**Background**

Packing plants move closed cases between pallets and conveyors that change place several times a year. Two people now lift these cases. The plants need a hand-guided column jib crane with a vacuum gripper that one person can use. A handling-equipment firm will build 60 a year and sell them at a middle price. It has welding, machining, sheet-metal and assembly shops, and regular suppliers for castings, plastics, gears, profiles, coatings, electrics and pneumatics.

**Goals**

- Lift 70 kg. Cases weigh 20 to 70 kg, one weight per batch.
- Take cases 520 to 600 mm long, at least 480 mm wide and 100 mm high, with flat airtight tops and 160 mm free at each end.
- Serve case centres 1.4 to 3.5 m from the pivot over 240°, with case tops 0.1 to 1.2 m above the floor.
- Place a whole case under a conveyor guard whose underside is 300 mm and whose top is 650 mm above the case top.
- Lift at 7 m/min or more, and creep at 2.5 m/min or less.
- Hang within 3° of level, empty and loaded.
- Need no more than 50 N by hand to slew or travel.

**Constraints**

- No floor bolts. Base within 1.1 x 1.1 m, height within 4.2 m, total mass within 3.6 t.
- Relocation by truck with adjustable forks, 150 x 60 mm.
- Vacuum hold of twice the load (EN 13155), with its centre up to 40 mm off the gripper's middle.
- Loss of power or air must not drop the load.
- Supply: 400 V three-phase, 400 W running, and 6 bar air.
- Dry hall, 5 to 40 °C, 40 cases an hour in one shift.
- The gripper must park on a EUR pallet (EN 13698-1).

## Design

## What hangs on the jib

The guard decides the gripper's shape. A straight hanger would have to pass through the guard, so the gripper becomes a C: suction head below, hook above, spine outside. I allow 51 kg for it. With 70 kg of load and the hook, the chain carries 122 kg, so I rate the hoist at 125 kg.

Trolley and hoist add about 24 kg. At 3.99 m, 146 kg gives 5.7 kNm. With rail and fittings, the post sees about 6.6 kNm.

## Choices that set the layout

| Question | Chosen | Alternative | Why it loses |
|---|---|---|---|
| Standing without bolts | 2900 kg concrete block, 1 m square | Light steel base | Twice the 6.0 kNm tipping moment needs about 2.5 t on this footprint |
| Carrying the rail | Tie at 7° | Free cantilever | Peak rail bending of 6.1 kNm instead of an estimated 1.5 kNm |
| Tie angle | 7° | 15° | Roughly halves the pull, but lifts the column to about 4.28 m |
| Levelling | Motor-shifted eye | Fixed eye midway | 78 mm off over about 0.75 m tilts it 6° |
| Holding | Suction, with centring jaws | Jaws alone | 247 N a side cannot carry 687 N by friction |

Tipping is worst square to a block edge: 3125 kg × 9.81 × 0.485 m = 14.9 kNm resists 6.0 kNm, a factor of 2.5. Two pockets, 230 x 150 mm, take the forks.

## Column and slew bearing

The column is 250 mm square tube with a 6 mm wall. Its slope at the consoles is 7.2 kNm × 2.1 m / EI = 1.3 mrad, or 5 mm at the trolley. Two 20 mm console plates embrace one corner, which lets the jib swing 270°.

The bush centres are 658 mm apart, so each carries 6.6 / 0.658 = 10 kN. On 30 x 16 mm that is 21 MPa; PTFE-lined bushes bear about 140 MPa in slow motion. At a friction of 0.1 they need 30 Nm, or 8 N at full reach, so slewing needs no motor.

## Rail and tie

Static tie pull is about 12 kN; I size for 12.5 kN, and the low stresses leave room for lifting jerks. An M20 rod sees 51 MPa. Three 16 mm spring pins pass this force into the rail's 3 mm walls: 12.5 kN / (3 × 71 mm²) = 59 MPa; 6063-T6 yields at 170. The 20 mm tie foot spreads the prying over four slot nuts.

The tie gives no sideways support. Stopping from 0.5 m/s, the swinging load pushes with about 150 N, or 0.6 kNm at the root. The 20 x 116 mm root lug then sees 76 MPa at its weld.

The extruded rail encloses the rollers and has five slots for M8 nuts, so fittings need few drilled holes. The trolley runs from 760 to 3990 mm between buffers.

## Hoist

The five-pocket wheel moves 120 mm of chain a turn. Gears of 12:84 and 14:84 give 42:1, so 2800 and 700 rpm lift at 8 and 2 m/min.

| At the wheel | Torque |
|---|---|
| Needed, 125 kg × 9.81 × 19.1 mm | 23.4 Nm |
| Motor, 0.85 Nm × 42 × 0.92 | 33 Nm |
| Slip clutch, 0.8 Nm | 31 Nm |
| Brake, 2 Nm × 42 | 84 Nm |

The brake sits on the load side of the clutch, so it can stop the load even when the clutch slips. Fan and thermal cut-out serve the duty. A geared switch ends the stroke both ways.

## C-frame, eye and head

Head and load, 98 kg, pull 0.93 m from the spine's centreline. Two 4 x 80 mm side plates alone carry this 0.9 kNm at 105 MPa; S355 yields at 355.

The gripper's centre of mass lies 270 mm behind the cups when empty and 114 mm with 70 kg. A Tr16 x 8 screw moves the eye between these points. Its motor gives 0.6 Nm × 2π / 8 mm × 0.5 = 236 N and needs 4.7 s. Other holes for the front switch suit 50, 35 and 20 kg.

Four 150 mm cups hold 590 N each at -60 kPa, 3.4 times the load together. Jaws with 100 mm strokes, linked by racks and a pinion, centre cases 460 to 660 mm long. Their fingers are also the parking feet.

## Making 60 a year

| Pieces | Material | Process and its demands |
|---|---|---|
| Column, post | S355 | Sawn tube, welded; pivot seats bored afterwards |
| Base, gussets, consoles | S355 | Laser-cut plate |
| C-frame sides and webs | S355 | Laser-cut, bent, welded |
| Rail | 6063-T6 | Extruded; one constant section |
| Hoist body, gear cover | 6061-T6 | Milled; no casting pattern to repay |
| Motor tube, front shield | 6061-T6 | Turned |
| Hoist gears and geared shafts | 16MnCr5 | Turned, hobbed, hardened, ground |
| Pivot pins | C45 | Turned, ground |
| Hoist covers | PC-ABS V0 | Injection-moulded; draft, no slides |
| Chain box | HDPE | Rotation-moulded |
| Handle, cable carriers | PA12 | Laser-sintered |
| Head blocks, manifold | 6061-T6 | Sawn bar, drilled |
| Jaws | Stainless 304 | Sawn, welded |
| Chain guide, pads | Acetal | Turned or sawn |

Motor windings, clutch, brake, bearings, chain, hook, switchgear, cylinders, valves, cups and the parking block are bought.

## Lines, assembly and service

Cable and hose rise inside the column, loop past the pivot and hang from two carriers under the rail. Spiral lines drop to the gripper and limit its swivel to half a turn each way.

Column first, then post, rail and tie; the turnbuckle levels the rail. Carriers and trolley slide in from the open end before the outer stop. Hoist and gripper are bench-built. The balance drive slides out through the arm's front, and a plug in the hoist body gives access to the clutch.

## Check against the brief

- **Payload, cases:** 70 kg isn't shown until the gripper is weighed; sizes met, 460 to 660 mm long, from 420 wide and 60 high. Open jaws need 140 mm beside a 520 mm case.
- **Working area:** met, 1.16 to 3.72 m with the handle outward, over 270°. With the handle inward, the block is in the way.
- **Case tops:** met, 0.06 to 1.36 m.
- **Guard:** met. The head needs 209 mm above a carried case, and 254 mm when the fingers are drawn back over it; the hanging plug leaves about 730 mm.
- **Speeds:** met by ratio, 8 and 2 m/min.
- **Level, hand force:** to be tested; travel is estimated at 20 N.
- **Vacuum:** met on rated cup force up to 51 mm off-centre in any direction.
- **Supply loss:** the spring brake, latching valve, check valve and 0.8 l tank hold the load; holding time to be tested.
- **Base, height, mass:** met: 1.0 m square, 3.81 m, estimated 3.26 t. Forks fit.
- **Power, duty, 5 to 40 °C:** to be tested. Lifting takes 174 W at the motor shaft.
- **Parking:** met with the arm along the pallet and a loose pine block, 140 mm high, under it. On the fingers alone, about 80 N down on the buttons tips the gripper; with jaws shut, the estimated centre of mass is only 30 mm inside the rear feet and about 17 N is enough. The block's middle lies 0.37 m behind the centre of mass and 0.56 m short of the buttons, so tipping takes 51 kg × 9.81 × 0.37 / 0.56 = 330 N. The arm clears the block by 5 mm and rocks back that far before it rests.
- **Price:** not costed. Mould tools weigh heavily at 60 a year.

Weak spots still open: the hoist has only 3 kg in hand, so if the gripper weighs over 54 kg, it must be lightened or the hoist uprated. The parking block can be forgotten or kicked away, so a prop hinged to the arm must replace it. At work it must fold up to clear neighbouring cases; how it drops unprompted for parking has to be worked out. Until then the block must be slid under the arm, with the jaws open, before the chain goes slack. Its top is only 6 mm wider than the arm, so it must be centred: under one side plate alone, about 240 N on the buttons tips the gripper. Slew and travel have no brake, so the jib drifts on a sloping floor and must be tied before relocation. Holding them still is missed: a locking pin at the post and another at the trolley, both worked from the floor, must do so whenever the crane is left or moved. How a pull from the floor works pins 3 m up, and what load the truck ride puts on them, has to be worked out. Only an empty, raised gripper passes over the ballast block. The buttons sit 0.40 m above the case top, so low cases make the operator stoop; the buyer has yet to say how many lie that low, which decides whether the handle must be raised. The first jaw to touch presses with up to 494 N, a pinch risk. Guarding against it is missed: closing must need a second held button, shielded so that one hand cannot press both and the operator's two hands stay at the handle. Its place and shield have to be worked out, since one hand can span the 100 mm wide housing. The rail's 3 mm slot lips need a pull test. The single M16 bolt at the root passes the sideways moment across only 20 mm of lug. Unless clamping helps, the hole's edges see 6 × 0.6 kNm / (16 mm × (20 mm)²) = 560 MPa, above the 345 MPa at which 20 mm S355 yields, and bed in. A wider lug must be drawn, the post's 6 mm wall behind it worked out, and the joint load-tested.

## Drift, pinching, parking and root joint: cures still to be drawn

The model that follows has no locking pins, second grip button, hinged parking prop or wider root lug yet. All four hold up its release.

design.py (build123d, millimetres) builds the pieces and their assembly, and ends with product, the parts list, where each made piece names the folder of its shop programs. Its other words: bodies: what moves as one, the first standing still; joins: how the copies of a body hold; joints: a tree, each at 0 in the pose drawn; stops: copies that meet at the end of a range; couples: gears, screws, belts and cables; springs: their two ends; cables: drawn only; order: each copy with the way it comes from, and how far; show: about six seconds of the product at work; carries: the load of its use; yearly: how many are made in a year; spec: the ratings, loads, sizes and flows of such a product; drives: what moves each axis; tools: tool points with their payload; unit: two parts of one bought reducer or screw. Part 1 of 5:

FILE: design.py
"""Column jib crane for 70 kg on a ballast block, with chain hoist and C-frame vacuum gripper."""
import math

from build123d import *


# ---- standards: ISO 261 coarse threads, ISO 273 clearance holes, ISO 228 pipe threads
PITCH = {3: 0.5, 4: 0.7, 5: 0.8, 6: 1, 8: 1.25, 10: 1.5, 12: 1.75, 16: 2, 20: 2.5}
CORE = {3: 2.5, 4: 3.3, 5: 4.2, 6: 5, 8: 6.8, 10: 8.5, 12: 10.2, 16: 14, 20: 17.5}
CLEAR = {3: 3.4, 4: 4.5, 5: 5.5, 6: 6.6, 8: 9, 16: 16.5, 20: 22}
FLATS = {3: 5.5, 5: 8, 8: 13, 10: 16, 16: 24, 20: 30}
G18, G18_PITCH = 9.73, 0.907
G14, G14_PITCH = 13.16, 1.337
GLAND_THREAD, SMALL_GLAND, GLAND_PITCH = 20, 12, 1.5
B608, B6000, B6001, B6004 = (8, 22, 7), (10, 26, 8), (12, 28, 8), (20, 42, 12)  # bore, outside, width
CLIP_28, CLIP_42 = (29.4, 1.3, 1.2, 2.9), (44.5, 1.85, 1.75, 4.1)  # DIN 472: the groove's diameter and width, the ring's thickness and width
EDGE_BREAK = 0.4  # on the open cut edges of pieces too large to tumble

# ---- ballast block and column
BLOCK_W, BLOCK_H, BLOCK_CHAMFER = 1000, 1280, 15
FORK_POCKET_W, FORK_POCKET_H, FORK_POCKET_Y, FORK_POCKET_Z = 230, 150, 195, 235
FORM_SEAMS = (-65, 100)
BASE_W, BASE_T = 700, 20
ANCHORS = [(sx * a, sy * b) for a, b in ((300, 180), (180, 300)) for sx in (-1, 1) for sy in (-1, 1)]
ANCHOR_DEPTH = 60
COLUMN_W, COLUMN_WALL, COLUMN_R = 250, 6, 15
COLUMN_L, CAP_T = 2500, 6
COLUMN_Z = BLOCK_H + BASE_T
COLUMN_OFFSET, CONSOLE_TURN = 280, -17  # the slew axis stands off one corner of the column
COLUMN_CORNER = (COLUMN_W / 2 - COLUMN_R) * math.sqrt(2) + COLUMN_R
GUSSET_T, GUSSET_H, GUSSET_TOP, GUSSET_FOOT, GUSSET_TOE, GUSSET_NECK, GUSSET_R = 10, 595, 43, 250, 20, 500, 660
OUTLETS = [(-80, -COLUMN_W / 2, 1660), (-25, -COLUMN_W / 2, 1660)]
INLETS = [(-55, COLUMN_W / 2, 200), (55, COLUMN_W / 2, 200)]
SUPPLY_Z, SUPPLY_HOLES = 430, 65  # main switch and air regulator
SUPPLY_SCREWS = [(x, y, SUPPLY_Z + s * SUPPLY_HOLES) for x, y, _ in INLETS for s in (-1, 1)]
COLUMN_EARTHS, STOP_EARTH, HOIST_EARTH = [(-100, COLUMN_W / 2, 310), (-52, -COLUMN_W / 2, 1705)], (-23, 23), (-60, -18)
LUG_SHEET, LUG_TAIL = 0.8, 14

# ---- slew bearing
CONSOLE_Z, CONSOLE_T, CONSOLE_NOSE, CONSOLE_GRIP = 3040, 20, 72, 160
PIVOT_D, PIVOT_PLAY, PIVOT_L, PIVOT_FLANGE_D, PIVOT_FLANGE_T = 30, 0.04, 42, 70, 6
PIVOT_SCREWS = [(-25, 0), (25, 0)]
BUSH_OD, BUSH_L, BUSH_FLANGE, BUSH_WALL = 34, 16, 42, 2
THRUST_D, THRUST_T, END_FLOAT = 54, 3, 3
POST_W, POST_D, POST_WALL, POST_R = 120, 80, 6, 12
POST_L = 640
POST_PLATE_W, POST_PLATE_D, POST_PLATE_T = 140, 100, 15
POST_Z = CONSOLE_Z + CONSOLE_T + THRUST_T + BUSH_WALL + POST_PLATE_T
POST_TOP = POST_Z + POST_L + POST_PLATE_T
UPPER_CONSOLE_Z = POST_TOP + BUSH_WALL + END_FLOAT
LUG_T = 20
BUFFER, END_BUFFER, SLEW_BUFFER, BUFFER_STUD = (25, 25, 8), (40, 40, 8), (80, 40, 12), 20  # cellular polyurethane: diameter, height, thread
STOP_BAR_X, STOP_BAR_DROP, STOP_BAR_D, STOP_BAR_L = 260, 78, 50, 66
SLEW = [CONSOLE_TURN - 90 - 135, CONSOLE_TURN - 90 + 135]

# ---- rail and its fittings
RAIL_X, RAIL_Z, RAIL_L, RAIL_W, RAIL_H = 135, 3100, 4080, 100, 140
RAIL_WALL, RAIL_FLANGE, RAIL_GAP, RAIL_CHAMBER = 3, 6, 20.2, 57.2
SLOT_MOUTH, SLOT_W, SLOT_DEPTH, SLOT_LOW, SLOT_HIGH = 8.4, 17, 8, 17, 124
SLOT_BACK = RAIL_W / 2 - 2 * RAIL_WALL - SLOT_DEPTH
CHEEK_T, CHEEK_LOW, CHEEK_HIGH, CHEEK_FOOT, CHEEK_TOP = 6, -38, 146, 120, 212
CHEEK_SCREWS = [(35 + 50 * i, SLOT_HIGH) for i in range(4)] + [(35 + 50 * i, SLOT_LOW) for i in range(2)]
SPACER_L, SPACER_H, SPACER_X = 100, 35, 60
SPACER_SCREWS = [(x, -SPACER_H / 2) for x, _ in CHEEK_SCREWS[:2]]
SHOE_T, SHOE_W, SHOE_EAR_T, EAR_T, EAR_PLAY, FORK_WASHER_T = 12, 128, 10, 8, 0.5, 4
SHOE_PLAY = 0.5  # each side of the rail; shims, picked to suit the extrusion, fill it
ROOT_PIN_X, ROOT_PIN_Z, ROOT_LUG_H = 95, 40, 116
BRACKET_X, BRACKET_W, BRACKET_REACH = 402, 85, 220
BRACKET_SCREWS = [(x, z) for x in (-25, 25) for z in (SLOT_LOW, SLOT_HIGH)]
PULL_X, PULL_W, PULL_DROP, PULL_LOOP_Z = 582, 76, 112, 1480
PULL_CORD, FERRULE_D, FERRULE_L, FERRULE_DROP = 4, 13, 30, 140
PULL_SCREWS = [(x, SLOT_LOW) for x in (-22, 22)]
END_CAP_T, END_CAP_PLUG = 5, 25
END_SCREW_X, END_SCREW_Z = -12, 86  # on the far side
TIE_X, TIE_ANGLE, TIE_L, TIE_D = 3370, 7, 3280, 20
TIE_START, TIE_END, TIE_THREAD = 200, 45, 80  # from the two pins to the rod's ends
TIE_ROD_L = TIE_L - TIE_START - TIE_END
TIE_FOOT_FROM, TIE_FOOT_TO, TIE_FOOT_W, TIE_FOOT_T = -85, 300, 60, 20  # stiff, so that its screws share the tie's prying
TIE_SCREWS = (-62, 85, 180, 275)
SHEAR_PINS, SHEAR_PIN_D, SHEAR_PIN_L = (55, 132, 228), 16, 40  # they take the tie's 12.5 kN along the rail
EAR_L, EAR_PIN, EAR_R = 70, 25, 22
TIE_Z = RAIL_Z + RAIL_H + TIE_FOOT_T + EAR_PIN
TIE_TOP_X = TIE_X - TIE_L * math.cos(math.radians(TIE_ANGLE))
TIE_TOP_Z = TIE_Z + TIE_L * math.sin(math.radians(TIE_ANGLE))
TURNBUCKLE_AT, TURNBUCKLE_L, CLEVIS_L, CLEVIS_PIN, CLEVIS_HOLE, EYE_BOLT_L, EYE_BOLT_BORE = 148, 95, 80, 20, 20.5, 180, 18

# ---- trolley, stops and festoon
HOOK_X = 3190
TROLLEY_L, TROLLEY_T, TROLLEY_LOW, TROLLEY_HIGH, STRIKER_W, STRIKER_T = 228, 12, 10, 54, 46, 6
ROLLER_D, ROLLER_W, ROLLER_Y, AXLE_X, AXLE_D, GUIDE_ROLLER_X = 50, 16, 14, 75, 16, 104
AXLE_Z, AXLE_SEAT = RAIL_FLANGE + ROLLER_D / 2, AXLE_D + 0.04
STOP_L, STOP_W, STOP_H, STOP_BUFFER_Z, END_BUFFER_Z, STOP_SCREWS = 60, 70, 50, 36, 27, (-19, 19)
CROSS_BOLT_HOLE = 8.2  # an M8 bolt passes through both walls of the rail and the outer stop
BUFFER_ROD_D, BUFFER_ROD_L = 25, 245  # it keeps the hoist off the parked cable carriers and the pull plate
INNER_STOP_X, OUTER_STOP_X = 340, 4180
CLAMP_SCREWS, CLAMP_FOOT = (-22, 22), 7
CARRIER_HALF = ROLLER_Y + 0.5
CARRIER_X, CARRIER_L, CARRIER_DROP, CARRIER_AXLE, CLAMP_DROP = (1315, 2085), 70, 82, 22, 45
LINE_Y, LINE_D, LINE_SQUEEZE = 9, 10, 0.5
SADDLE_L, SADDLE_W, SADDLE_H, SADDLE_R, SADDLE_SCREW_L = 56, 33, 16, 60, 30
INNER_END = INNER_STOP_X + STOP_L / 2
TROLLEY_END = TROLLEY_L / 2 + STRIKER_T
TRAVEL = [INNER_END + BUFFER_ROD_L + BUFFER[1] + TROLLEY_END - HOOK_X, OUTER_STOP_X - STOP_L / 2 - END_BUFFER[1] - TROLLEY_END - HOOK_X]

# ---- hoist: x along the rail from the load chain, y up, z along the shafts toward the gears
HOIST_Z, HOIST_W, HOIST_H, HOIST_R, HOIST_MID, HOIST_END = 2925, 270, 140, 30, -25, 180
BODY_BACK, BODY_FRONT, GEAR_FLOOR, GEAR_COVER_T, COVER_WALL, COVER_FOOT = -40, 72, 39, 14, 3, 3.5
DECK = BODY_FRONT + GEAR_COVER_T
GASKET_T, GASKET_GAP, GASKET_W = 1.5, 1, 4
CONTROL_CUP, MOTOR_CUP = (DECK + GASKET_GAP, HOIST_END, 10), (BODY_BACK, -HOIST_END, 25)  # mouth, end, crown radius
DRAFT, CHANNEL_W, COVER_RELIEF, RATING_PAD, GLAND_HOLE = 0.75, 11, 1, (45, -4), 20.5
COVER_FILLET = COVER_WALL / 2  # inside, where the screws' channels meet wall and crown; one wall more outside
CHAIN_PITCH, POCKETS = 12, 5  # load chain 4 x 12
CHAIN_R = CHAIN_PITCH * POCKETS / math.pi
POCKET_FLOOR, POCKET_L, POCKET_W, POCKET_R, CHAIN_HOLE = 15.8, 20.5, 14.5, 6.5, 16
ENTRY_L, ENTRY_W, ENTRY_H, ENTRY_PLAY, ENTRY_R, ENTRY_SCREWS = 88, 25, 30, 0.3, 9, (-34, 34)
LINK_WAY, WIRE_WAY, ENTRY_PILOT, ENTRY_FUNNEL = 15, 5.2, 8, 18  # a cross for links 13.7 wide and 4 thick
PRESSURE, HELIX, SHIFT, BACKLASH = math.radians(20), 15, 0.3, 0.06
FAST_MODULE, FAST_PINION, FAST_WHEEL = 0.8, 12, 84
SLOW_MODULE, SLOW_PINION, SLOW_WHEEL = 1, 14, 84
FAST_FROM, FAST_TO, SLOW_FROM, SLOW_TO = 58, 69, 40, 54
FAST_HUB, SLOW_HUB = (9.98, 15), (16.97, 26)  # bore and outside
FAST_CENTRES = FAST_MODULE * (FAST_PINION + FAST_WHEEL) / 2 / math.cos(math.radians(HELIX))
SLOW_CENTRES = SLOW_MODULE * (SLOW_PINION + SLOW_WHEEL) / 2 / math.cos(math.radians(HELIX))
LAY_DROP = 25
OUTPUT = (-CHAIN_R, 0)
LAY = (OUTPUT[0] + math.sqrt(SLOW_CENTRES**2 - LAY_DROP**2), -LAY_DROP)
MOTOR = (LAY[0] + math.sqrt(FAST_CENTRES**2 - LAY_DROP**2), 0)
SLOW_ROOM, FAST_ROOM, PINION_ROOM = 94, 76, 32
CHAMBER_D, CHAMBER_HALF, CAP_D, CAP_FLANGE, CLUTCH_ROOM, CLUTCH_FLOOR = 64, 15, 84, 6, 56, 20
BIG_SEAL, SMALL_SEAL = (25, 35, 5), (8, 16, 5)
BIG_SHOULDER, SMALL_SHOULDER = 21, 30  # the bearings in the body stand on these
BIG_CLIP_Z = BIG_SHOULDER + B6004[2]  # a circlip locates the chain wheel against the slow gear's thrust
ANVIL_PLUG, ANVIL_PITCH, ANVIL_PLUG_L, ANVIL_PLUG_SUNK, ANVIL_THREAD = 14, 1.5, 8, 1, 12  # DIN 906; it shuts the way by which an anvil backs the layshaft's bearing
ANVIL_WAY = ANVIL_PLUG - ANVIL_PITCH
WINDOW_X, WINDOW_W, WINDOW_H, WINDOW_R = -114, 76, 100, 20
PARTITION, MOTOR_GLAND, LIMIT_GLAND, ACCESS_Z = (8, 14), (-132, -30), (-105, -36), 6
BODY_EARTH, MOTOR_EARTH = (-88, -22), (-21, 0)  # on bare metal
COVER_SCREWS = [(HOIST_MID + x, y) for x in (-85, 85) for y in (-60, 60)]
DECK_SCREWS = [(-58, 58), (20, 58), (-58, -58), (98, 22), (98, -22)]
DECK_DOWELS, DOWEL_SLIP, DOWEL_DEPTH = [(-36, -58), (82, 54)], 5.05, 10
MOTOR_SCREWS = [(x, y) for x in (-40, 40) for y in (-40, 40)]
CAP_SCREWS = [(0, 37), (-37, 0), (0, -37)]
LIMIT_SCREWS, LIMIT_THREAD = [(0, 27), (0, -27)], (6, 10)
GUIDE_DOWEL = (-20.5, 20.5)
STRIPPER_W, STRIPPER_T, STRIPPER_TIP, STRIPPER_PLAY, STRIPPER_PINS = 21, 4, 7.5, 0.6, [(-6, -28.5), (6, -28.5)]
MOTOR_D, STATOR_D, MOTOR_L, MOTOR_Z, SHIELD_W, SHIELD_T = 98, 90, 94, -45, 98, 10
SHIELD_SPIGOT, STATOR_GRIP = STATOR_D - 0.06, 0.08
STACK_Z, STACK_L, STATOR_BORE, ROTOR_SEAT = -117, 50, 48, 14
BRAKE_SCREWS = [(33 * math.cos(math.radians(a)), 33 * math.sin(math.radians(a))) for a in (60, 180, 300)]
MOTOR_LEAD, LEAD_HOLE, STATOR_PIN_D, STATOR_PIN_L = 14, 14, 4, 8
STATOR_PIN_Z = STACK_Z + STACK_L / 2 - MOTOR_Z + MOTOR_L
BRAKE_D, BRAKE_L = 76, 37
CONTACTORS = [(-122 + 37 * i, 20) for i in range(4)]
CONTACTOR_FEET = [(12, 25), (-12, -25)]
TERMINALS, RECTIFIER, TRANSFORMER, WIRE_HOLE, WIRE_HOLE_D, WIRE_CHAMFER = (-80, -38), (-14, -38), (WINDOW_X, 15), (-137, -28), 26, 1.5
UNIT_FEET = [(-28, 0), (28, 0)]
RECTIFIER_H, TRANSFORMER_COIL, TRANSFORMER_FEET = 50, 64, [(-27, 26), (27, -26)]
UNIT_SCREWS = [(x + a, y + b) for x, y in CONTACTORS for a, b in CONTACTOR_FEET] + [(x + a, y + b) for x, y in (TERMINALS, RECTIFIER) for a, b in UNIT_FEET]
HANGER_L, HANGER_W = 90, 76
HANGER_SCREWS = [(x, y) for x in (-33, 33) for y in (-27, 27)]
LOAD_PIN_Z = HOIST_Z + HOIST_H / 2 + EAR_T + EAR_PIN
TOW_X, TOW_Z = -95, 0
BOX_X, BOX_L, BOX_W, BOX_H, BOX_BAR_X, BOX_BAR_W, BOX_BAR_H, BOX_BAR_SCREWS = -121, 190, 100, 190, -100, 30, 20, (-20, 20)
BOX_SHOULDER, BOX_LEAN = 75, 40
BOX_DRAIN = 5
BOX_BAR_L = BOX_W - 2 * COVER_WALL - 1
SUPPLY_GLAND, CONTROL_GLAND, COUPLER = (-40, 152), (28, 152), (-45, 135)
COUPLER_SCREWS = (20, 60)
KEYS = {"motor": (2, 10), "lay": (3, 10), "output": (5, 14)}  # DIN 6885 A: width and height, length
KEY_SEAT = {2: 1.2, 3: 1.8, 5: 3}
KEY_HUB = {2: 1, 3: 1.4, 5: 2.3}
KEY_GRIP, KEY_PLAY = 0.02, 0.06  # P9 in the shaft, D10 in the hub
MOTOR_KEY_Z, CLUTCH_KEY_Z, BRAKE_KEY_Z, LAY_KEY_Z, OUTPUT_KEY_Z = -31, 8, 99, 65, 46

# ---- gripper: origin under the middle of the head, on the pallet; x toward the spine
PALLET_L, PALLET_W, PALLET_H, PALLET_AT, PALLET_TURN = 1200, 800, 144, (2450, -340), -6
PARK_X, PARK_L, PARK_W, PARK_H = 640, 100, 200, 140  # a loose block under the lower arm keeps the parked gripper from tipping
GRIPPER_TURN, EYE_X = -11, 235
FRAME_TOP, FRAME_LOW, FRAME_DEPTH, TIP_X, KNEE_X, BACK_X, SLOPE, HEEL = 1130, 145, 80, 50, 475, 970, 47, 100
SHOULDER_Z = FRAME_TOP - (BACK_X - KNEE_X) * math.tan(math.radians(SLOPE))
FRAME_PATH = [(TIP_X, FRAME_TOP), (KNEE_X, FRAME_TOP), (BACK_X, SHOULDER_Z), (BACK_X, FRAME_LOW + HEEL), (BACK_X - HEEL, FRAME_LOW), (TIP_X, FRAME_LOW)]
SIDE_T, SIDE_BEND_R, FRAME_R, ARM_HALF, FORK_HALF = 4, 10, 28, 35, 90
SPREAD_FROM, SPREAD_TO, SPREAD_END = 70, 660, 675  # along the diagonal, from the knee
WEB_T, WEB_INSET, WEB_BEND_R, WEB_GAP = 2, 5, 4, 0.1
WEB_TOP, WEB_LOW, WEB_BACK = FRAME_TOP - WEB_INSET, FRAME_TOP - FRAME_DEPTH + WEB_INSET, BACK_X - WEB_INSET
ARM_ROOM = WEB_TOP - WEB_LOW - 2 * WEB_T
EYE_FRONT, EYE_BACK, EYE_SLOT_W = 104, 316, 32
EYE_SLOT_L = EYE_BACK - EYE_FRONT + EYE_SLOT_W
LEVEL_EMPTY, LEVEL_LOADED = 270, (114, 137, 160, 194)  # the eye over the centre of mass: empty, and with 70, 50, 35 and 20 kg
SLIDER_L, SLIDER_PLAY, GLIDE_T, GLIDE_PEG = 44, 1, 2, 5
SLIDER_TOP, SLIDER_H = WEB_TOP - WEB_T - GLIDE_T, ARM_ROOM - GLIDE_T - SLIDER_PLAY
GLIDES = [(x, y) for x in (-15, 0, 15) for y in (-29, 29)]  # close to the side plates, which take the load
SPINDLE_Z, SPINDLE_D, SPINDLE_LEAD, SPINDLE_WAY = 1079, 16, 8, 19
LEAD_NUT_L, LEAD_NUT_W, LEAD_NUT_PLAY, LEAD_NUT_FLOAT = 24, 28, 0.1, 1.5  # the nut floats across the screw, which so bears none of the lifted weight
SCREW_BLOCK_X, SCREW_BLOCK_L, SCREW_BLOCK_W, SCREW_BLOCK_SCREWS = 66, 16, 60, (-22, 22)
BULKHEAD_X, BULKHEAD_T, BULKHEAD_H, BULKHEAD_HOLE = 365, 10, 40, 22.5
JOURNAL_D, JOURNAL_BUSH, SPINDLE_FLOAT = 10, (12, 7, 18, 1), 0.1
SPINDLE_X = SCREW_BLOCK_X + SCREW_BLOCK_L + JOURNAL_BUSH[3] + SPINDLE_FLOAT
SPINDLE_L, SPINDLE_NOSE, SPINDLE_TAIL = 257, 32, 14
MUFF_X, MUFF_L, MUFF_D, MUFF_SCREWS, DRIVE_D, DRIVE_FLAT = 341, 28, 20, (8, 19), 8, 3
DRIVE_SCREWS = [(14 * math.cos(math.radians(a)), 14 * math.sin(math.radians(a))) for a in range(45, 360, 90)]
SWITCH_D, SWITCH_PITCH, END_SWITCH_L, SEAT_SWITCH_L, END_SWITCH_Z = 12, 1, 30, 80, 1108  # IEC 60947-5-2
END_SWITCHES = [x - SLIDER_L / 2 for x in LEVEL_LOADED] + [LEVEL_EMPTY + SLIDER_L / 2]  # the front switch goes into the hole for the goods' weight
ARM_GLAND = (472, ARM_HALF + SIDE_T, 1075)
BALANCE = [EYE_X - EYE_BACK, EYE_X - EYE_FRONT]
UPRIGHT_X, UPRIGHT_W, UPRIGHT_D, UPRIGHT_H = 399, 60, 40, 112
GROMMET_HOLE, GROMMET_BORE = 22, 16
EYE_IN, EYE_WIRE, EYE_RISE = 30, 12, 26  # DIN 580 M12
HOOK_IN, HOOK_WIRE, HOOK_NECK, HOOK_BLOCK_H = 26, 14, 52, 92
HOOK_Z = SLIDER_TOP + EYE_RISE + EYE_IN / 2 + HOOK_IN / 2
SPINE_COVER_Z, SPINE_COVER_H, SPINE_COVER_T, SPINE_POST_L = 395, 125, 2, 65
SPINE_POSTS = [(y, SPINE_COVER_Z + z) for y in (-76, 76) for z in (-48, 48)]
VALVES_Z, EJECTOR_Z, EXHAUSTS = 285, 520, [(-45, y, 11) for y in (-15, 15)]
CASE_L, CASE_W, CASE_H, CASE_WALL, CASE_EAR_T, CASE_GLAND_Z, SMALL_GLAND_HOLE = 136, 110, 46, 3, 5, 27, 12.5
CASE_BACK = WEB_BACK - WEB_T - SPINE_POST_L - CASE_EAR_T + CASE_H
CASE_GLANDS = {"hoist": (25, 1), "balance": (-25, 1), "handle": (52, -1), "valves": (0, -1), "sensor": (-52, -1)}  # along the top (1) or the bottom wall
BOARD_L, BOARD_W, BOARD_T, BOARD_POST_L = 110, 74, 1.6, 12
BOARD_HOLES = [(x, y) for x in (-50, 50) for y in (-32, 32)]
BOARD_PLUGS, BOARD_PLUG_H = {"hoist": (25, 27), "balance": (-25, 27), "handle": (28, -27), "valves": (0, -27), "sensor": (-32, -27)}, 10  # Molex Micro-Fit 3.0, latched, to 0.75 mm2
HANDLE_Z, HANDLE_TOP, HANDLE_W, HANDLE_WALL, HANDLE_FLANGE, HANDLE_NECK = 420, 448, 100, 4.5, 14, 85
HANDLE_SCREWS = [(y, HANDLE_Z + z) for y in (-48, 48) for z in (-18, 18)]
HANDLE_LEAD_Y, HANDLE_LEAD_Z = -62, 290
PANEL_X, PANEL_L, PANEL_W, PANEL_T = 1140, 190, 84, 4
PANEL_SCREWS = [(x, y) for x in (-88, 88) for y in (-30, 30)]
BUTTONS = [(14, -18), (14, 18), (39, 0), (64, -18), (64, 18)]  # lamp, grip, horn, up, down
RELEASE_X, RELEASE_Z, WELL_D, WELL_DEPTH = 282, 415, 24, 6  # a release button is sunk into each flank of the handle
HAND_X, HAND_Z = 226, 388  # the housing is cut away over the grip, behind a guard on the near side
STOP_BUTTON, GAUGE, BUTTON_HOLE = (-64, 0), (-22, 0), 16.2  # IEC 60947-5-1
CLIP_X, CLIP_Z, CLIP_T = (352, 587, 815), 160, 4.6

# ---- head
HEAD_FRONT, HEAD_BACK, HEAD_H, HEAD_WALL, LID_T, CROSS_T = -130, 380, 90, 12, 3, 8
NOSE_T = 20  # the steel front keeps the centre of mass over the fingers, open or shut
TUBE_WAY_X, TUBE_WAY_D = -48, 16
HEAD_TOP = FRAME_LOW + HEAD_H
HEAD_MID = FRAME_LOW + HEAD_H / 2
HEAD_WALL_Y = FORK_HALF - HEAD_WALL / 2
FORK_SCREWS = [(x, z) for x in (70, 140) for z in (-22, 22)]
EDGE_SCREWS = (-105, 105, 200, 360)
FRONT_SCREWS = (-22, 22)
RECESS_FROM, RECESS_TO, RECESS_H, RECESS_DEPTH, RECESS_R = -30, 56, 66, 3, 30
HATCH_D, HATCH_T, HATCH_HOLE, HATCH_X = 150, 16, 100, 45
HATCH_SCREWS = [(62 * math.cos(math.radians(a)), 62 * math.sin(math.radians(a))) for a in (0, 120, 240)]
DECK_L, DECK_W, DECK_T, DECK_CORNER = 480, 460, 10, 95
DECK_LOW = FRAME_LOW - DECK_T
JAW_X, JAW_Z, JAW_L, JAW_W, JAW_WALL, JAW_STROKE = 365, 100, 460, 30, 2, 100
FINGER_Y, PAD_T, PAD_W, PAD_H, PAD_SCREWS = 210, 20, 40, 95, (22, 62)
FINGER_L = JAW_Z - JAW_W / 2
YOKE_T, YOKE_L, YOKE_H = 12, 260, 25
YOKE_X = JAW_X - JAW_W / 2 - YOKE_T
GUIDE_Y, GUIDE_X, GUIDE_L, GUIDE_W, GUIDE_H, GUIDE_SCREWS = 110, 161, 100, 40, 55, (-25, 25)
ROD_D, ROD_L, SLIDE_BUSH = 20, 225, (23, 21.5, 30, 1.5)  # bush: outside, length, flange, its thickness
ROD_ACCESS = 15  # for the rod screws' heads
CYLINDER_X, MOUNT_T, MOUNT_W, MOUNT_HOLE, MOUNT_SCREWS = 198, 12, 60, 22.5, (-20, 20)
CYLINDER_PORTS = (-8.5, -151.5)
RACK_MODULE, RACK_PINION, RACK_BACKLASH, RACK_W, RACK_FROM, RACK_GAPS = 2, 36, 0.2, 20, -20, range(-2, 19)
RACK_PITCH, RACK_LINE = math.pi * RACK_MODULE, RACK_MODULE * RACK_PINION / 2
RACK_Y, RACK_Z, RACK_SCREW_X = RACK_LINE - RACK_MODULE + RACK_W / 2, JAW_Z + YOKE_H / 2, YOKE_X + YOKE_T / 2
BACKING_Y = RACK_Y + RACK_W / 2 + 9.6  # a roller keeps each rack in mesh
SHOULDER_D, SHOULDER_L, PINION_WASHER_T, PINION_W, PINION_BORE = 8, 16, 1.6, 15.8, 8.1  # ISO 7379
CUPS = [(x, y) for x in (-85, 85) for y in (-135, 135)]
SEAT_SWITCHES, SEAT_SWITCH_Z = [(55, y) for y in (-155, 155)], 74  # they sense the rear cups' plates over the last 3 mm of the stroke
CUP_D, CUP_PLATE_D, CUP_Z, CUP_STROKE, STEM_L, STEM_HEAD, STEM_D, STEM_BUSH = 150, 120, 77, 12, 98, 18, 16, (18, 11, 24, 1)
SPRING_D, SPRING_WIRE, SPRING_FREE, SPRING_COILS = 23, 1.8, 48, 6
SPRING_L = DECK_LOW - STEM_BUSH[3] - CUP_Z - STEM_HEAD
MANIFOLD_L, MANIFOLD_W, MANIFOLD_H, MANIFOLD_DROP, MANIFOLD_PORTS, MANIFOLD_SCREWS = 110, 50, 30, 16.5, (-33, -11, 11, 33), (-17, 17)
TANK_Y, TANK_D, TANK_L, FILTER = -32, 80, 200, (190, 48)
TANK_PORT_X = HEAD_BACK - TANK_L - 22
CROSS_HOLES = [(28, HEAD_MID), (58, HEAD_MID)]
ELBOW_RISE, ELBOW_REACH = 16, 20

# ---- turned outlines: (diameter, z)
SEAT_6, SEAT_8, SEAT_10, SEAT_12, SEAT_17, SEAT_20 = 6.004, 8.004, 10.006, 12.006, 17.006, 20.008  # k5; the hoist's bearings have C3 clearance
TRACK_8 = 7.98  # under the seals and the brake hub: the bearings slide over it
BORE_608, BORE_6000, BORE_6004 = B608[1], B6000[1] - 0.01, B6004[1] - 0.01  # J6, M6, M6
PIVOT_PIN = [(0, -PIVOT_FLANGE_T), (PIVOT_FLANGE_D - 2, -PIVOT_FLANGE_T), (PIVOT_FLANGE_D, 1 - PIVOT_FLANGE_T), (PIVOT_FLANGE_D, 0), (PIVOT_D - PIVOT_PLAY, 0), (PIVOT_D - PIVOT_PLAY, PIVOT_L - 2), (PIVOT_D - 2, PIVOT_L), (0, PIVOT_L)]
AXLE = [(0, -30), (11, -30), (SEAT_12, -29.5), (SEAT_12, -18), (16, -18), (16, -12), (19, -12), (19, -6), (AXLE_SEAT, -6), (AXLE_SEAT, 6), (15.6, 7), (15.6, 18), (SEAT_12, 18), (SEAT_12, 29.5), (11, 30), (0, 30)]
AXLE_GROOVE = (11.5, 26, 1.1)  # DIN 471 12: diameter, place, width
ROLLER = [(23, ROLLER_W), (23, 12), (27.92, 12), (27.92, 0.5), (29, 0), (ROLLER_D - 2, 0), (ROLLER_D, 1), (ROLLER_D, ROLLER_W - 1), (ROLLER_D - 2, ROLLER_W)]
ROLLER_CLIP_Z = AXLE_GROOVE[1] - B6001[2] - ROLLER_Y  # lip and circlip keep the tyre on its bearing when the polyamide swells
CHAIN_WHEEL = [(0, -31), (19, -31), (SEAT_20, -30.5), (SEAT_20, -18), (25, -18), (25, -13), (43, -13), (44, -12.5), (44, 12.5), (43, 13), (25, 13), (25, BIG_SHOULDER - 1), (24, BIG_SHOULDER), (SEAT_20, BIG_SHOULDER),
               (SEAT_20, BIG_CLIP_Z - 0.5), (SEAT_17, BIG_CLIP_Z - 0.5), (SEAT_17, 56.5), (16, 57), (0, 57)]
CHAIN_GROOVE, OUTPUT_GROOVE = (23, -2.5, 5), (16.2, SLOW_TO, 1.1)  # upright links; DIN 471 17
LAYSHAFT = [(0, 30), (7, 30), (SEAT_8, 30.5), (SEAT_8, 37), (12, 37), (12, 39), (17.1, 39), (17.1, 55), (12, 55), (12, 58), (SEAT_10, 58), (SEAT_10, 79.5), (9, 80), (0, 80)]
PINION_SHAFT = [(0, 0), (5, 0), (SEAT_6, 0.5), (SEAT_6, 15), (7, 15), (TRACK_8, 17), (TRACK_8, 29), (SEAT_8, 30), (SEAT_8, 57), (12, 57), (12, 72), (SEAT_8, 72), (SEAT_8, 79), (TRACK_8, 79.5), (TRACK_8, 106), (7, 107), (0, 107)]
PINION_GROOVE = (7.6, 79, 0.9)  # DIN 471 8
MOTOR_SHAFT = [(0, -168), (9, -168), (SEAT_10, -167.5), (SEAT_10, -136), (13, -136), (ROTOR_SEAT + 0.03, -135), (ROTOR_SEAT + 0.03, -48), (SEAT_10, -48), (SEAT_10, -38), (SEAT_8, -38), (SEAT_8, -24.5), (7, -24), (0, -24)]
FRONT_SHIELD = [(20, 9), (20, 5), (BORE_6000, 5), (BORE_6000, -2.5), (27, -3), (STATOR_D - 1, -3), (STATOR_D - 0.04, -2.5), (STATOR_D - 0.04, 0), (MOTOR_D, 0), (MOTOR_D, 5), (CLUTCH_ROOM - 0.04, 5), (CLUTCH_ROOM - 0.04, 8.5), (CLUTCH_ROOM - 1, 9)]
MOTOR_TUBE = [(STATOR_D + 1, MOTOR_L), (STATOR_D, MOTOR_L - 0.5), (STATOR_D, 0.5), (STATOR_D + 1, 0), (MOTOR_D, 0), (MOTOR_D, MOTOR_L)]
BEARING_CAP = [(12, 0), (CAP_D - 0.6, 0), (CAP_D - 0.6, CAP_FLANGE), (CHAMBER_D - 0.04, CAP_FLANGE), (CHAMBER_D - 0.04, 24.5), (CHAMBER_D - 1, 25), (43, 25), (BORE_6004, 24.5), (BORE_6004, 9.8), (34, 9.8), (34, 7), (12, 7)]
CHAIN_GUIDE = [(47, -CHAMBER_HALF), (CHAMBER_D - 0.2, -CHAMBER_HALF), (CHAMBER_D - 0.2, CHAMBER_HALF - 0.7), (CHAMBER_D - 1.2, CHAMBER_HALF - 0.2), (47, CHAMBER_HALF - 0.2)]
GUIDE_GROOVE = (53, -3, 6)  # it leads the upright links, and the bore holds the flat ones in their pockets
STEM = [(0, 0), (24, 0), (25, 0.5), (25, STEM_HEAD), (18, STEM_HEAD), (18, STEM_HEAD + SPRING_L - CUP_STROKE), (STEM_D, STEM_HEAD + SPRING_L - CUP_STROKE), (STEM_D, STEM_L - 1), (STEM_D - 2, STEM_L), (0, STEM_L)]
STEM_THREAD, STEM_PITCH, STEM_BORE = 33, 1, 8.8
HATCH = [(0, 0), (HATCH_D, 0), (HATCH_D, HATCH_T - 5), (HATCH_D - 10, HATCH_T), (0, HATCH_T)]
CENTRING_PINION = [(PINION_BORE, 0), (RACK_MODULE * (RACK_PINION + 2), 0), (RACK_MODULE * (RACK_PINION + 2), PINION_W), (PINION_BORE, PINION_W)]

X, Y, Z = Vector(1, 0, 0), Vector(0, 1, 0), Vector(0, 0, 1)
ON = (Align.CENTER, Align.CENTER, Align.MIN)
UNDER = (Align.CENTER, Align.CENTER, Align.MAX)
CUT = Mode.SUBTRACT
DIAGONAL = Plane((KNEE_X, 0, FRAME_TOP), x_dir=X.rotate(Axis.Y, SLOPE), z_dir=Z.rotate(Axis.Y, SLOPE))


# ======================================================================== sketches and features
def outline(points, plane=Plane.XY):
    """A closed outline; a third number rounds that corner."""
    with BuildSketch(plane) as sketch:
        with BuildLine():
            Polyline(*[p[:2] for p in points], close=True)
        make_face()
        for x, y, radius in (p for p in points if len(p) == 3):
            fillet(sketch.vertices().sort_by_distance((x, y, 0))[0], radius)
    return sketch.sketch


def rounded(width, height, radius, plane=Plane.XY, at=(0, 0)):
    with BuildSketch(plane) as sketch, Locations(at):
        RectangleRounded(width, height, radius)
    return sketch.sketch


def hexagon(flats, z=0):
    with BuildSketch(Plane.XY.offset(z)) as sketch:
        RegularPolygon(flats / 2, 6, major_radius=False)
    return sketch.sketch


def half_section(points):
    return outline([(d / 2, *rest) for d, *rest in points], Plane.XZ)


def beside(path, distance):
    """The line that runs at a distance to the right of a path."""
    ways = [(Vector(b) - Vector(a)).normalized().cross(Z) for a, b in zip(path, path[1:])]
    mitres = [(a + b) / (1 + a.dot(b)) for a, b in zip([ways[0], *ways], [*ways, ways[-1]])]
    return [(x + m.X * distance, y + m.Y * distance) for (x, y), m in zip(path, mitres)]


def bent_strip(path, thickness, radius, plane):
    """The edge view of a bent sheet whose middle follows a path."""
    lefts = [(Vector(b) - Vector(a)).cross(Vector(c) - Vector(b)).Z > 0 for a, b, c in zip(path, path[1:], path[2:])]
    sides = []
    for side in (1, -1):
        line = beside(path, side * thickness / 2)
        corners = [(*p, radius + thickness * (left == (side > 0))) for p, left in zip(line[1:], lefts)]
        sides += [line[0], *corners, line[-1]][::side]
    return outline(sides, plane)


def level(spots, z, about=(0, 0)):
    return [(about[0] + x, about[1] + y, z) for x, y in spots]


def bosses(spots, way, diameter, length, mode=Mode.ADD):
    with Locations(*[Plane(spot, z_dir=way).location for spot in spots]):
        Cylinder(diameter / 2, length, align=ON, mode=mode)


def holes(spots, way, diameter, depth):
    bosses(spots, way, diameter, depth, CUT)


def disc(diameter, z0, z1, at=(0, 0), mode=Mode.ADD):
    bosses([(*at, z0)], Z, diameter, z1 - z0, mode)


def block(x, y, z, mode=Mode.ADD):
    with Locations((x[0], y[0], z[0])):
        Box(x[1] - x[0], y[1] - y[0], z[1] - z[0], align=Align.MIN, mode=mode)


def tapped(spots, way, size, depth):
    """Blind threads, drilled three pitches deeper."""
    holes(spots, way, size, depth)
    holes(spots, way, CORE[size], depth + 3 * PITCH[size])


def lead_ins(spots, way, diameter, size=0.5):
    with Locations(*[Plane(spot, z_dir=way).location for spot in spots]):
        Cone(diameter / 2 + size, diameter / 2, size, align=ON, mode=CUT)


def seat(spot, way, diameter, depth):
    holes([spot], way, diameter, depth)
    lead_ins([spot], way, diameter)


def groove(diameter, z, width):
    revolve(half_section([(diameter, z), (diameter + 60, z), (diameter + 60, z + width), (diameter, z + width)]), Axis.Z, mode=CUT)


def key_outline(key, shaft, z, grip=KEY_GRIP):
    width, length = KEYS[key]
    with BuildSketch(Plane.YZ.offset(shaft / 2 - KEY_SEAT[width])) as sketch, Locations((0, z)):
        SlotOverall(length, width - grip, rotation=90)
    return sketch.sketch


def keyed_bore(key, bore, z0, z1):
    width = KEYS[key][0]
    disc(bore, z0, z1, mode=CUT)
    block((0, bore / 2 + KEY_HUB[width]), span(width + KEY_PLAY), (z0, z1), CUT)


def pitch_diameter(module, teeth):
    return module * teeth / math.cos(math.radians(HELIX))


def tip_diameter(module, teeth, shift):
    return round(pitch_diameter(module, teeth) + 2 * module * (1 + shift), 1)


def lead(module, teeth):
    return math.pi * pitch_diameter(module, teeth) / math.tan(math.radians(HELIX))


def tooth_outline(teeth, pitch, tip, root, across, shift, backlash, z=0, turn=0):
    """Involute teeth, 20 degrees, from three radii and the pressure angle across the gear."""
    base = pitch * math.cos(across)
    involute = lambda a: math.tan(a) - a
    half = lambda r: (math.pi / 2 + 2 * shift * math.tan(PRESSURE)) / teeth - backlash / 2 / pitch + involute(across) - involute(math.acos(min(base / r, 1)))
    spot = lambda r, k, side: Vector(r, 0, z).rotate(Axis.Z, math.degrees(turn + 2 * math.pi * k / teeth + side * half(r)))
    edges, foot = [], max(base, root)
    for k in range(teeth):
        for side in (-1, 1):
            edges.append(Edge.make_three_point_arc(*[spot(r, k, side) for r in (foot, (foot + tip) / 2, tip)]))
            if base > root:
                edges.append(Edge.make_line(spot(root, k, side), spot(base, k, side)))
        edges += [Edge.make_line(spot(tip, k, -1), spot(tip, k, 1)), Edge.make_line(spot(root, k, 1), spot(root, k + 1, -1))]
    return Face(Wire(edges))


def helical_teeth(module, teeth, hand, z0, z1):
    """Pinions (hand 1) are right-handed and shifted out, wheels (-1) left-handed and shifted in. At z = 0 a tooth would point along x."""
    pitch, shift, twist = pitch_diameter(module, teeth) / 2, hand * SHIFT, hand * 2 * math.pi / lead(module, teeth)
    across = math.atan(math.tan(PRESSURE) / math.cos(math.radians(HELIX)))
    face = tooth_outline(teeth, pitch, tip_diameter(module, teeth, shift) / 2, pitch - module * (1.25 - shift), across, shift, BACKLASH, z0, twist * z0)
    return Solid.extrude_linear_with_rotation(face, (0, 0, z0), (0, 0, z1 - z0), math.degrees(twist * (z1 - z0)))


def break_edges(piece, *ways):
    """Chamfers the outline of the face that lies furthest each way."""
    for way in ways:
        chamfer(piece.faces().sort_by(Axis((0, 0, 0), way))[-1].outer_wire().edges(), EDGE_BREAK)


def plate(points, thickness, *drilled, broken=()):
    """A flat piece on z = 0, with (diameter, spots) for each size of hole, and the sides on which its edge is broken."""
    with BuildPart() as piece:
        extrude(outline(points), thickness)
        break_edges(piece, *broken)
        for diameter, spots in drilled:
            holes(level(spots, 0), Z, diameter, thickness)
    return piece.part


def oblong(x, y, radius):
    return [(x[0], y[0], radius), (x[1], y[0], radius), (x[1], y[1], radius), (x[0], y[1], radius)]


def span(size, middle=0):
    return (middle - size / 2, middle + size / 2)


def turned(points):
    with BuildPart() as piece:
        revolve(half_section(points), Axis.Z)
    return piece.part


def ring(bore, outside, width):
    return turned([(bore, 0), (outside, 0), (outside, width), (bore, width)])


def hollow_section(width, height, wall, radius, length):
    extrude(rounded(width, height, radius), length)
    extrude(rounded(width - 2 * wall, height - 2 * wall, radius - wall), length, mode=CUT)


# ======================================================================== column
def make_base_plate():
    return plate(oblong(span(BASE_W), span(BASE_W), 30), BASE_T, (CLEAR[20], ANCHORS), (60, [(0, 0)]), broken=[Z])  # dressed by hand before welding


def make_column():
    with BuildPart() as column:
        hollow_section(COLUMN_W, COLUMN_W, COLUMN_WALL, COLUMN_R, COLUMN_L)
        break_edges(column, Z, -Z)  # filed after sawing
        holes(OUTLETS, Y, GLAND_THREAD, COLUMN_WALL)
        holes(INLETS, -Y, GLAND_THREAD, COLUMN_WALL)
        holes(SUPPLY_SCREWS + COLUMN_EARTHS[:1], -Y, 5, COLUMN_WALL)
        holes(COLUMN_EARTHS[1:], Y, 5, COLUMN_WALL)
    return column.part


def make_column_cap():
    return plate(oblong(span(COLUMN_W - 4), span(COLUMN_W - 4), COLUMN_R - 2), CAP_T)


def make_gusset():
    with BuildPart() as gusset:
        with BuildSketch() as side:
            with BuildLine():
                Polyline((GUSSET_TOP, GUSSET_NECK), (GUSSET_TOP, GUSSET_H), (0, GUSSET_H), (0, 12), (12, 0), (GUSSET_FOOT, 0), (GUSSET_FOOT, GUSSET_TOE))
                RadiusArc((GUSSET_FOOT, GUSSET_TOE), (GUSSET_TOP, GUSSET_NECK), GUSSET_R)
            make_face()
            fillet(side.vertices().sort_by_distance((GUSSET_TOP, GUSSET_H, 0))[0], 15)
        extrude(amount=GUSSET_T)
        break_edges(gusset, Z, -Z)  # dressed by hand before welding
    return gusset.part


def make_console_plate():
    notch = COLUMN_OFFSET - COLUMN_W / math.sqrt(2)
    half = [(CONSOLE_NOSE, -CONSOLE_NOSE, 25), (CONSOLE_GRIP + 10, notch + CONSOLE_GRIP - 10, 5), (CONSOLE_GRIP, notch + CONSOLE_GRIP)]
    with BuildPart() as console:
        extrude(outline([*half, (0, notch, COLUMN_R), *[(-x, *rest) for x, *rest in half[::-1]]]), CONSOLE_T)
        break_edges(console, Z, -Z)
        seat((0, 0, CONSOLE_T), -Z, PIVOT_D, CONSOLE_T)
        holes(level(PIVOT_SCREWS, 0), Z, 8, CONSOLE_T)
    return console.part


def make_pivot_pin():
    with BuildPart() as pin:
        revolve(half_section(PIVOT_PIN), Axis.Z)
        holes(level(PIVOT_SCREWS, 0), -Z, CLEAR[8], PIVOT_FLANGE_T)
    return pin.part


def make_thrust_washer():
    return ring(PIVOT_D + 0.5, THRUST_D, THRUST_T)


# ======================================================================== jib
def make_post():
    with BuildPart() as post:
        hollow_section(POST_W, POST_D, POST_WALL, POST_R, POST_L)
    return post.part


def make_post_plate():
    with BuildPart() as end:
        extrude(rounded(POST_PLATE_W, POST_PLATE_D, 18), POST_PLATE_T)
        seat((0, 0, POST_PLATE_T), -Z, BUSH_OD, POST_PLATE_T)
    return end.part


def make_root_lug():
    back = POST_W / 2 - ROOT_PIN_X
    return plate([(back, -ROOT_LUG_H / 2), (23, -ROOT_LUG_H / 2, 12), (23, ROOT_LUG_H / 2, 12), (back, ROOT_LUG_H / 2)], LUG_T, (CLEAR[16], [(0, 0)]))


def make_tie_lug():
    back, bar = POST_W / 2 - TIE_TOP_X, STOP_BAR_X - TIE_TOP_X
    return plate([(back, -135), (bar + 44, -122, 30), (bar + 44, -35, 30), (34, -35, 10), (34, 30, 22), (back, 30)], LUG_T, (CLEVIS_HOLE, [(0, 0)]), (STOP_BAR_D + 0.4, [(bar, -STOP_BAR_DROP)]))


def make_stop_bar():
    with BuildPart() as bar:
        Cylinder(STOP_BAR_D / 2, STOP_BAR_L)
        for way in (Z, -Z):
            tapped([way * (STOP_BAR_L / 2)], -way, SLEW_BUFFER[2], BUFFER_STUD + 3)
    return bar.part


def rail_section():
    """Outline and void: a running chamber below, a closed box above, and five slots for M8 nuts."""
    side, lip, boss = RAIL_W / 2, RAIL_W / 2 - RAIL_WALL, SLOT_W / 2 + RAIL_WALL
    roof = RAIL_H - RAIL_WALL
    notch = [(0, SLOT_MOUTH / 2), (RAIL_WALL, SLOT_MOUTH / 2), (RAIL_WALL, SLOT_W / 2), (RAIL_WALL + SLOT_DEPTH, SLOT_W / 2)]
    slot = lambda z: [(side - d, z - w) for d, w in notch] + [(side - d, z + w) for d, w in notch[::-1]]
    half = [(lip, RAIL_CHAMBER), (lip, SLOT_LOW + boss), (SLOT_BACK, SLOT_LOW + boss), (SLOT_BACK, RAIL_FLANGE), (RAIL_GAP / 2, RAIL_FLANGE), (RAIL_GAP / 2, 0), (side - 2, 0), (side, 2)]
    half += [*slot(SLOT_LOW), *slot(SLOT_HIGH), (side, RAIL_H - 2), (side - 2, RAIL_H), *[(w, RAIL_H - d) for d, w in notch]]
    void = [(lip, RAIL_CHAMBER + RAIL_WALL), (lip, SLOT_HIGH - boss), (SLOT_BACK, SLOT_HIGH - boss), (SLOT_BACK, roof), (boss, roof), (boss, roof - SLOT_DEPTH - RAIL_WALL)]
    return [points + [(-y, z) for y, z in points[::-1]] for points in (half, void)]


RAIL_PINS = [(TIE_X - RAIL_X + x, 0, RAIL_H) for x in SHEAR_PINS]
END_SCREW = (RAIL_L + END_SCREW_X, RAIL_W / 2, END_SCREW_Z)
CROSS_BOLT = (OUTER_STOP_X - RAIL_X, -RAIL_W / 2, SLOT_LOW)


def make_rail():
    outside, void = rail_section()
    with BuildPart() as rail:
        extrude(outline(outside, Plane.YZ), RAIL_L)
        extrude(outline(void, Plane.YZ), RAIL_L, mode=CUT)
        holes(RAIL_PINS, -Z, SHEAR_PIN_D, SHEAR_PIN_L - TIE_FOOT_T)
        holes([END_SCREW], -Y, CLEAR[4], RAIL_WALL)
        holes([CROSS_BOLT], Y, CROSS_BOLT_HOLE, RAIL_W)
    return rail.part


def make_shoe_plate():
    return plate(oblong(span(SHOE_W), (CHEEK_LOW, CHEEK_HIGH), 4), SHOE_T)


def make_shoe_ear():
    back = RAIL_X - SHOE_T - ROOT_PIN_X
    return plate([(back, -68), (back, 68), (14, 68, 6), (-24, 24, 10), (-24, -24, 10), (14, -68, 6)], SHOE_EAR_T, (CLEAR[16], [(0, 0)]))


def make_cheek():
    return plate([(0, CHEEK_LOW), (CHEEK_FOOT, CHEEK_LOW, 8), (CHEEK_TOP, CHEEK_HIGH - 20, 8), (CHEEK_TOP, CHEEK_HIGH, 6), (0, CHEEK_HIGH)], CHEEK_T, (CLEAR[8], CHEEK_SCREWS + SPACER_SCREWS))


def make_shoe_shim():
    return plate([(4, 3, 2), (CHEEK_FOOT + 16, 3, 2), (CHEEK_TOP - 8, RAIL_H - 22, 2), (CHEEK_TOP - 8, RAIL_H - 3, 2), (4, RAIL_H - 3, 2)], SHOE_PLAY, (CLEAR[8], CHEEK_SCREWS))


def make_shoe_spacer():
    with BuildPart() as spacer:
        Box(SPACER_L, RAIL_W + 2 * SHOE_PLAY, SPACER_H, align=UNDER)
        for side in (-1, 1):
            tapped([(x - SPACER_X, side * (RAIL_W / 2 + SHOE_PLAY), z) for x, z in SPACER_SCREWS], Y * -side, 8, 17)
    return spacer.part


def make_bracket_foot():
    return plate([(-BRACKET_W / 2, 2, 5), (BRACKET_W / 2, 2, 5), (BRACKET_W / 2, RAIL_H), (-BRACKET_W / 2, RAIL_H)], CHEEK_T, (CLEAR[8], BRACKET_SCREWS))

def make_bracket_shelf():
    return plate([(-BRACKET_W / 2, 0), (-BRACKET_W / 2, -BRACKET_REACH, 5), (BRACKET_W / 2, -BRACKET_REACH, 5), (BRACKET_W / 2, 0)], CHEEK_T, (CLEAR[8], [(x, 25 - BRACKET_REACH) for x in (-25, 25)]))


def make_bracket_rib():
    return plate([(0, 10), (14, 10, 4), (150, RAIL_H - 12, 4), (150, RAIL_H), (8, RAIL_H), (0, RAIL_H - 8)], CHEEK_T)


def make_pull_plate():
    half = [(14, -PULL_DROP - 12, 8), (PULL_W / 2, -75, 8), (PULL_W / 2, 35, 6)]
    return plate(half + [(-x, *rest) for x, *rest in half[::-1]], CHEEK_T, (CLEAR[8], [*PULL_SCREWS, (0, -PULL_DROP)]))


def make_tie_foot():
    return plate(oblong((TIE_FOOT_FROM, TIE_FOOT_TO), span(TIE_FOOT_W), 8), TIE_FOOT_T, (CLEAR[8], [(x, 0) for x in TIE_SCREWS]), (SHEAR_PIN_D, [(x, 0) for x in SHEAR_PINS]), broken=[Z])


def make_ear():
    return plate([(-EAR_L / 2, -EAR_PIN), (EAR_L / 2, -EAR_PIN), (EAR_R - 2, EAR_R, 18), (2 - EAR_R, EAR_R, 18)], EAR_T, (CLEAR[16], [(0, 0)]))


def make_tie_rod():
    with BuildPart() as tie:
        Cylinder(TIE_D / 2, TIE_ROD_L, align=ON)
        chamfer(tie.edges().filter_by(GeomType.CIRCLE), 1)
    return tie.part


def make_end_cap():
    low, high, wide = RAIL_CHAMBER + RAIL_WALL, SLOT_HIGH - SLOT_W / 2 - RAIL_WALL, RAIL_W - 2 * RAIL_WALL
    with BuildPart() as cap:
        extrude(rounded(RAIL_W, RAIL_H, 4, Plane.YZ, (0, RAIL_H / 2)), END_CAP_T)
        chamfer(cap.faces().sort_by(Axis.X)[-1].edges(), 1.5)
        extrude(rounded(wide - 0.8, high - low - 0.8, 2, Plane.YZ, (0, (low + high) / 2)), -END_CAP_PLUG)
        chamfer(cap.faces().sort_by(Axis.X)[0].edges(), 1)
        extrude(rounded(wide - 6, high - low - 6, 2, Plane.YZ, (0, (low + high) / 2)), -END_CAP_PLUG, mode=CUT)
        block((2 - END_CAP_PLUG, 0), (wide / 2 - 16, wide / 2 - 2), span(12, END_SCREW_Z))
        holes([(END_SCREW_X, wide / 2, END_SCREW_Z)], -Y, 3.2, 16)
    return cap.part


def make_stop_block():
    with BuildPart() as stop:
        Box(STOP_L, STOP_W, STOP_H, align=ON)
        tapped([(x, 0, 0) for x in STOP_SCREWS], Z, 8, 15)
        tapped([(STOP_L / 2, 0, STOP_BUFFER_Z)], -X, 8, BUFFER_STUD + 3)
        tapped([(-STOP_L / 2, 0, END_BUFFER_Z)], X, 8, BUFFER_STUD + 3)
        holes([(0, -STOP_W / 2, SLOT_LOW - RAIL_FLANGE)], Y, CLEAR[8], STOP_W)
    return stop.part


def make_buffer_rod():
    with BuildPart() as rod:
        Cylinder(BUFFER_ROD_D / 2, BUFFER_ROD_L, align=ON)
        tapped([(0, 0, 0)], Z, 8, BUFFER_STUD + 3)
        tapped([(0, 0, BUFFER_ROD_L)], -Z, 8, BUFFER_STUD + 3)
    return rod.part


def make_stop_plate():
    return plate(oblong(span(STOP_L + 6), span(STOP_W + 6), 6), CHEEK_T, (CLEAR[8], [(x, 0) for x in STOP_SCREWS]), (5, [STOP_EARTH, *[(0, y) for y in CLAMP_SCREWS]]))


def line_jaw(z):
    """Half of a twin clamp above z: it squeezes hose and cable in the middle, and its grooves curve away to both ends."""
    with BuildPart() as jaw:
        extrude(rounded(SADDLE_L, SADDLE_W, 3, Plane.XY.offset(z)), SADDLE_H)
        bosses([(0, -SADDLE_W, z + SADDLE_R)], Y, 2 * SADDLE_R + 1, 2 * SADDLE_W, Mode.INTERSECT)
        with Locations(*[Pos(0, y, z + SADDLE_R) * Rot(90, 0, 0) for y in (-LINE_Y, LINE_Y)]):
            Torus(SADDLE_R, (LINE_D - LINE_SQUEEZE) / 2, mode=CUT)
    return jaw.part


def clamp_neck(drop):
    """A neck that ends in the jaw to which the saddle is screwed."""
    extrude(rounded(22, 16, 4), SADDLE_H - drop)
    add(line_jaw(-drop))
    holes([(0, 0, -drop)], Z, 4, SADDLE_SCREW_L - SADDLE_H + 2)


def make_line_saddle():
    with BuildPart() as saddle:
        add(line_jaw(0))
        holes([(0, 0, 0)], Z, CLEAR[5], SADDLE_H)
    return saddle.part


def make_line_clamp():
    with BuildPart() as clamp:
        extrude(rounded(22, 58, 6), -CLAMP_FOOT)
        clamp_neck(CLAMP_DROP)
        holes([(0, y, 0) for y in CLAMP_SCREWS], -Z, CLEAR[5], CLAMP_FOOT)
    return clamp.part


def make_cable_carrier():
    with BuildPart() as carrier:
        extrude(rounded(CARRIER_L, 19, 4, Plane.XZ, (0, 17)), ROLLER_Y, both=True)
        extrude(rounded(44, 70, 8, Plane.XZ, (0, -15)), RAIL_GAP / 2 - 0.6, both=True)
        extrude(rounded(44, 36, 6, Plane.XY.offset(-0.6)), -5)  # keeps the carrier from lifting
        clamp_neck(CARRIER_DROP)
        axles = [(x, -CARRIER_HALF, RAIL_FLANGE + B608[1] / 2) for x in (-CARRIER_AXLE, CARRIER_AXLE)]
        bosses(axles, Y, 12, 2 * CARRIER_HALF)
        holes(axles, Y, B608[0] + 0.3, 2 * CARRIER_HALF)
    return carrier.part


# ======================================================================== trolley
def make_trolley_plate():
    pin = LOAD_PIN_Z - RAIL_Z
    half = [(26, pin - EAR_R, 14), (85, -14, 8), (85, TROLLEY_LOW, 4), (TROLLEY_L / 2, TROLLEY_LOW, 2), (TROLLEY_L / 2, TROLLEY_HIGH, 2)]
    with BuildPart() as trolley:
        extrude(outline(half + [(-x, *rest) for x, *rest in half[::-1]]), TROLLEY_T)
        holes([(0, pin, 0)], Z, CLEAR[16], TROLLEY_T)
        for x in (-AXLE_X, AXLE_X):
            seat((x, AXLE_Z, TROLLEY_T), -Z, AXLE_D, TROLLEY_T)
        tapped([(x, TROLLEY_LOW, TROLLEY_T / 2) for x in (-GUIDE_ROLLER_X, GUIDE_ROLLER_X)], Y, 6, 14)
    return trolley.part


def make_striker_plate():
    return plate(oblong(span(STRIKER_W), (TROLLEY_LOW, TROLLEY_HIGH), 4), STRIKER_T)


def make_axle():
    diameter, place, width = AXLE_GROOVE
    with BuildPart() as axle:
        revolve(half_section(AXLE), Axis.Z)
        groove(diameter, place, width)
        groove(diameter, -place - width, width)
    return axle.part


def make_roller():
    with BuildPart() as roller:
        revolve(half_section(ROLLER), Axis.Z)
        holes([(0, 0, ROLLER_CLIP_Z)], -Z, *CLIP_28[:2])
    return roller.part


def make_hanger_plate():
    return plate(oblong(span(HANGER_L), span(HANGER_W), 8), EAR_T, (CLEAR[6], HANGER_SCREWS))


# ======================================================================== hoist
def hoist_section(z, inset=0):
    return rounded(HOIST_W - 2 * inset, HOIST_H - 2 * inset, HOIST_R - inset, Plane.XY.offset(z), (HOIST_MID, 0))


def entry_pocket():
    return rounded(ENTRY_L + 2 * ENTRY_R, ENTRY_W + ENTRY_PLAY, ENTRY_R, Plane.XZ.offset(HOIST_H / 2), OUTPUT)
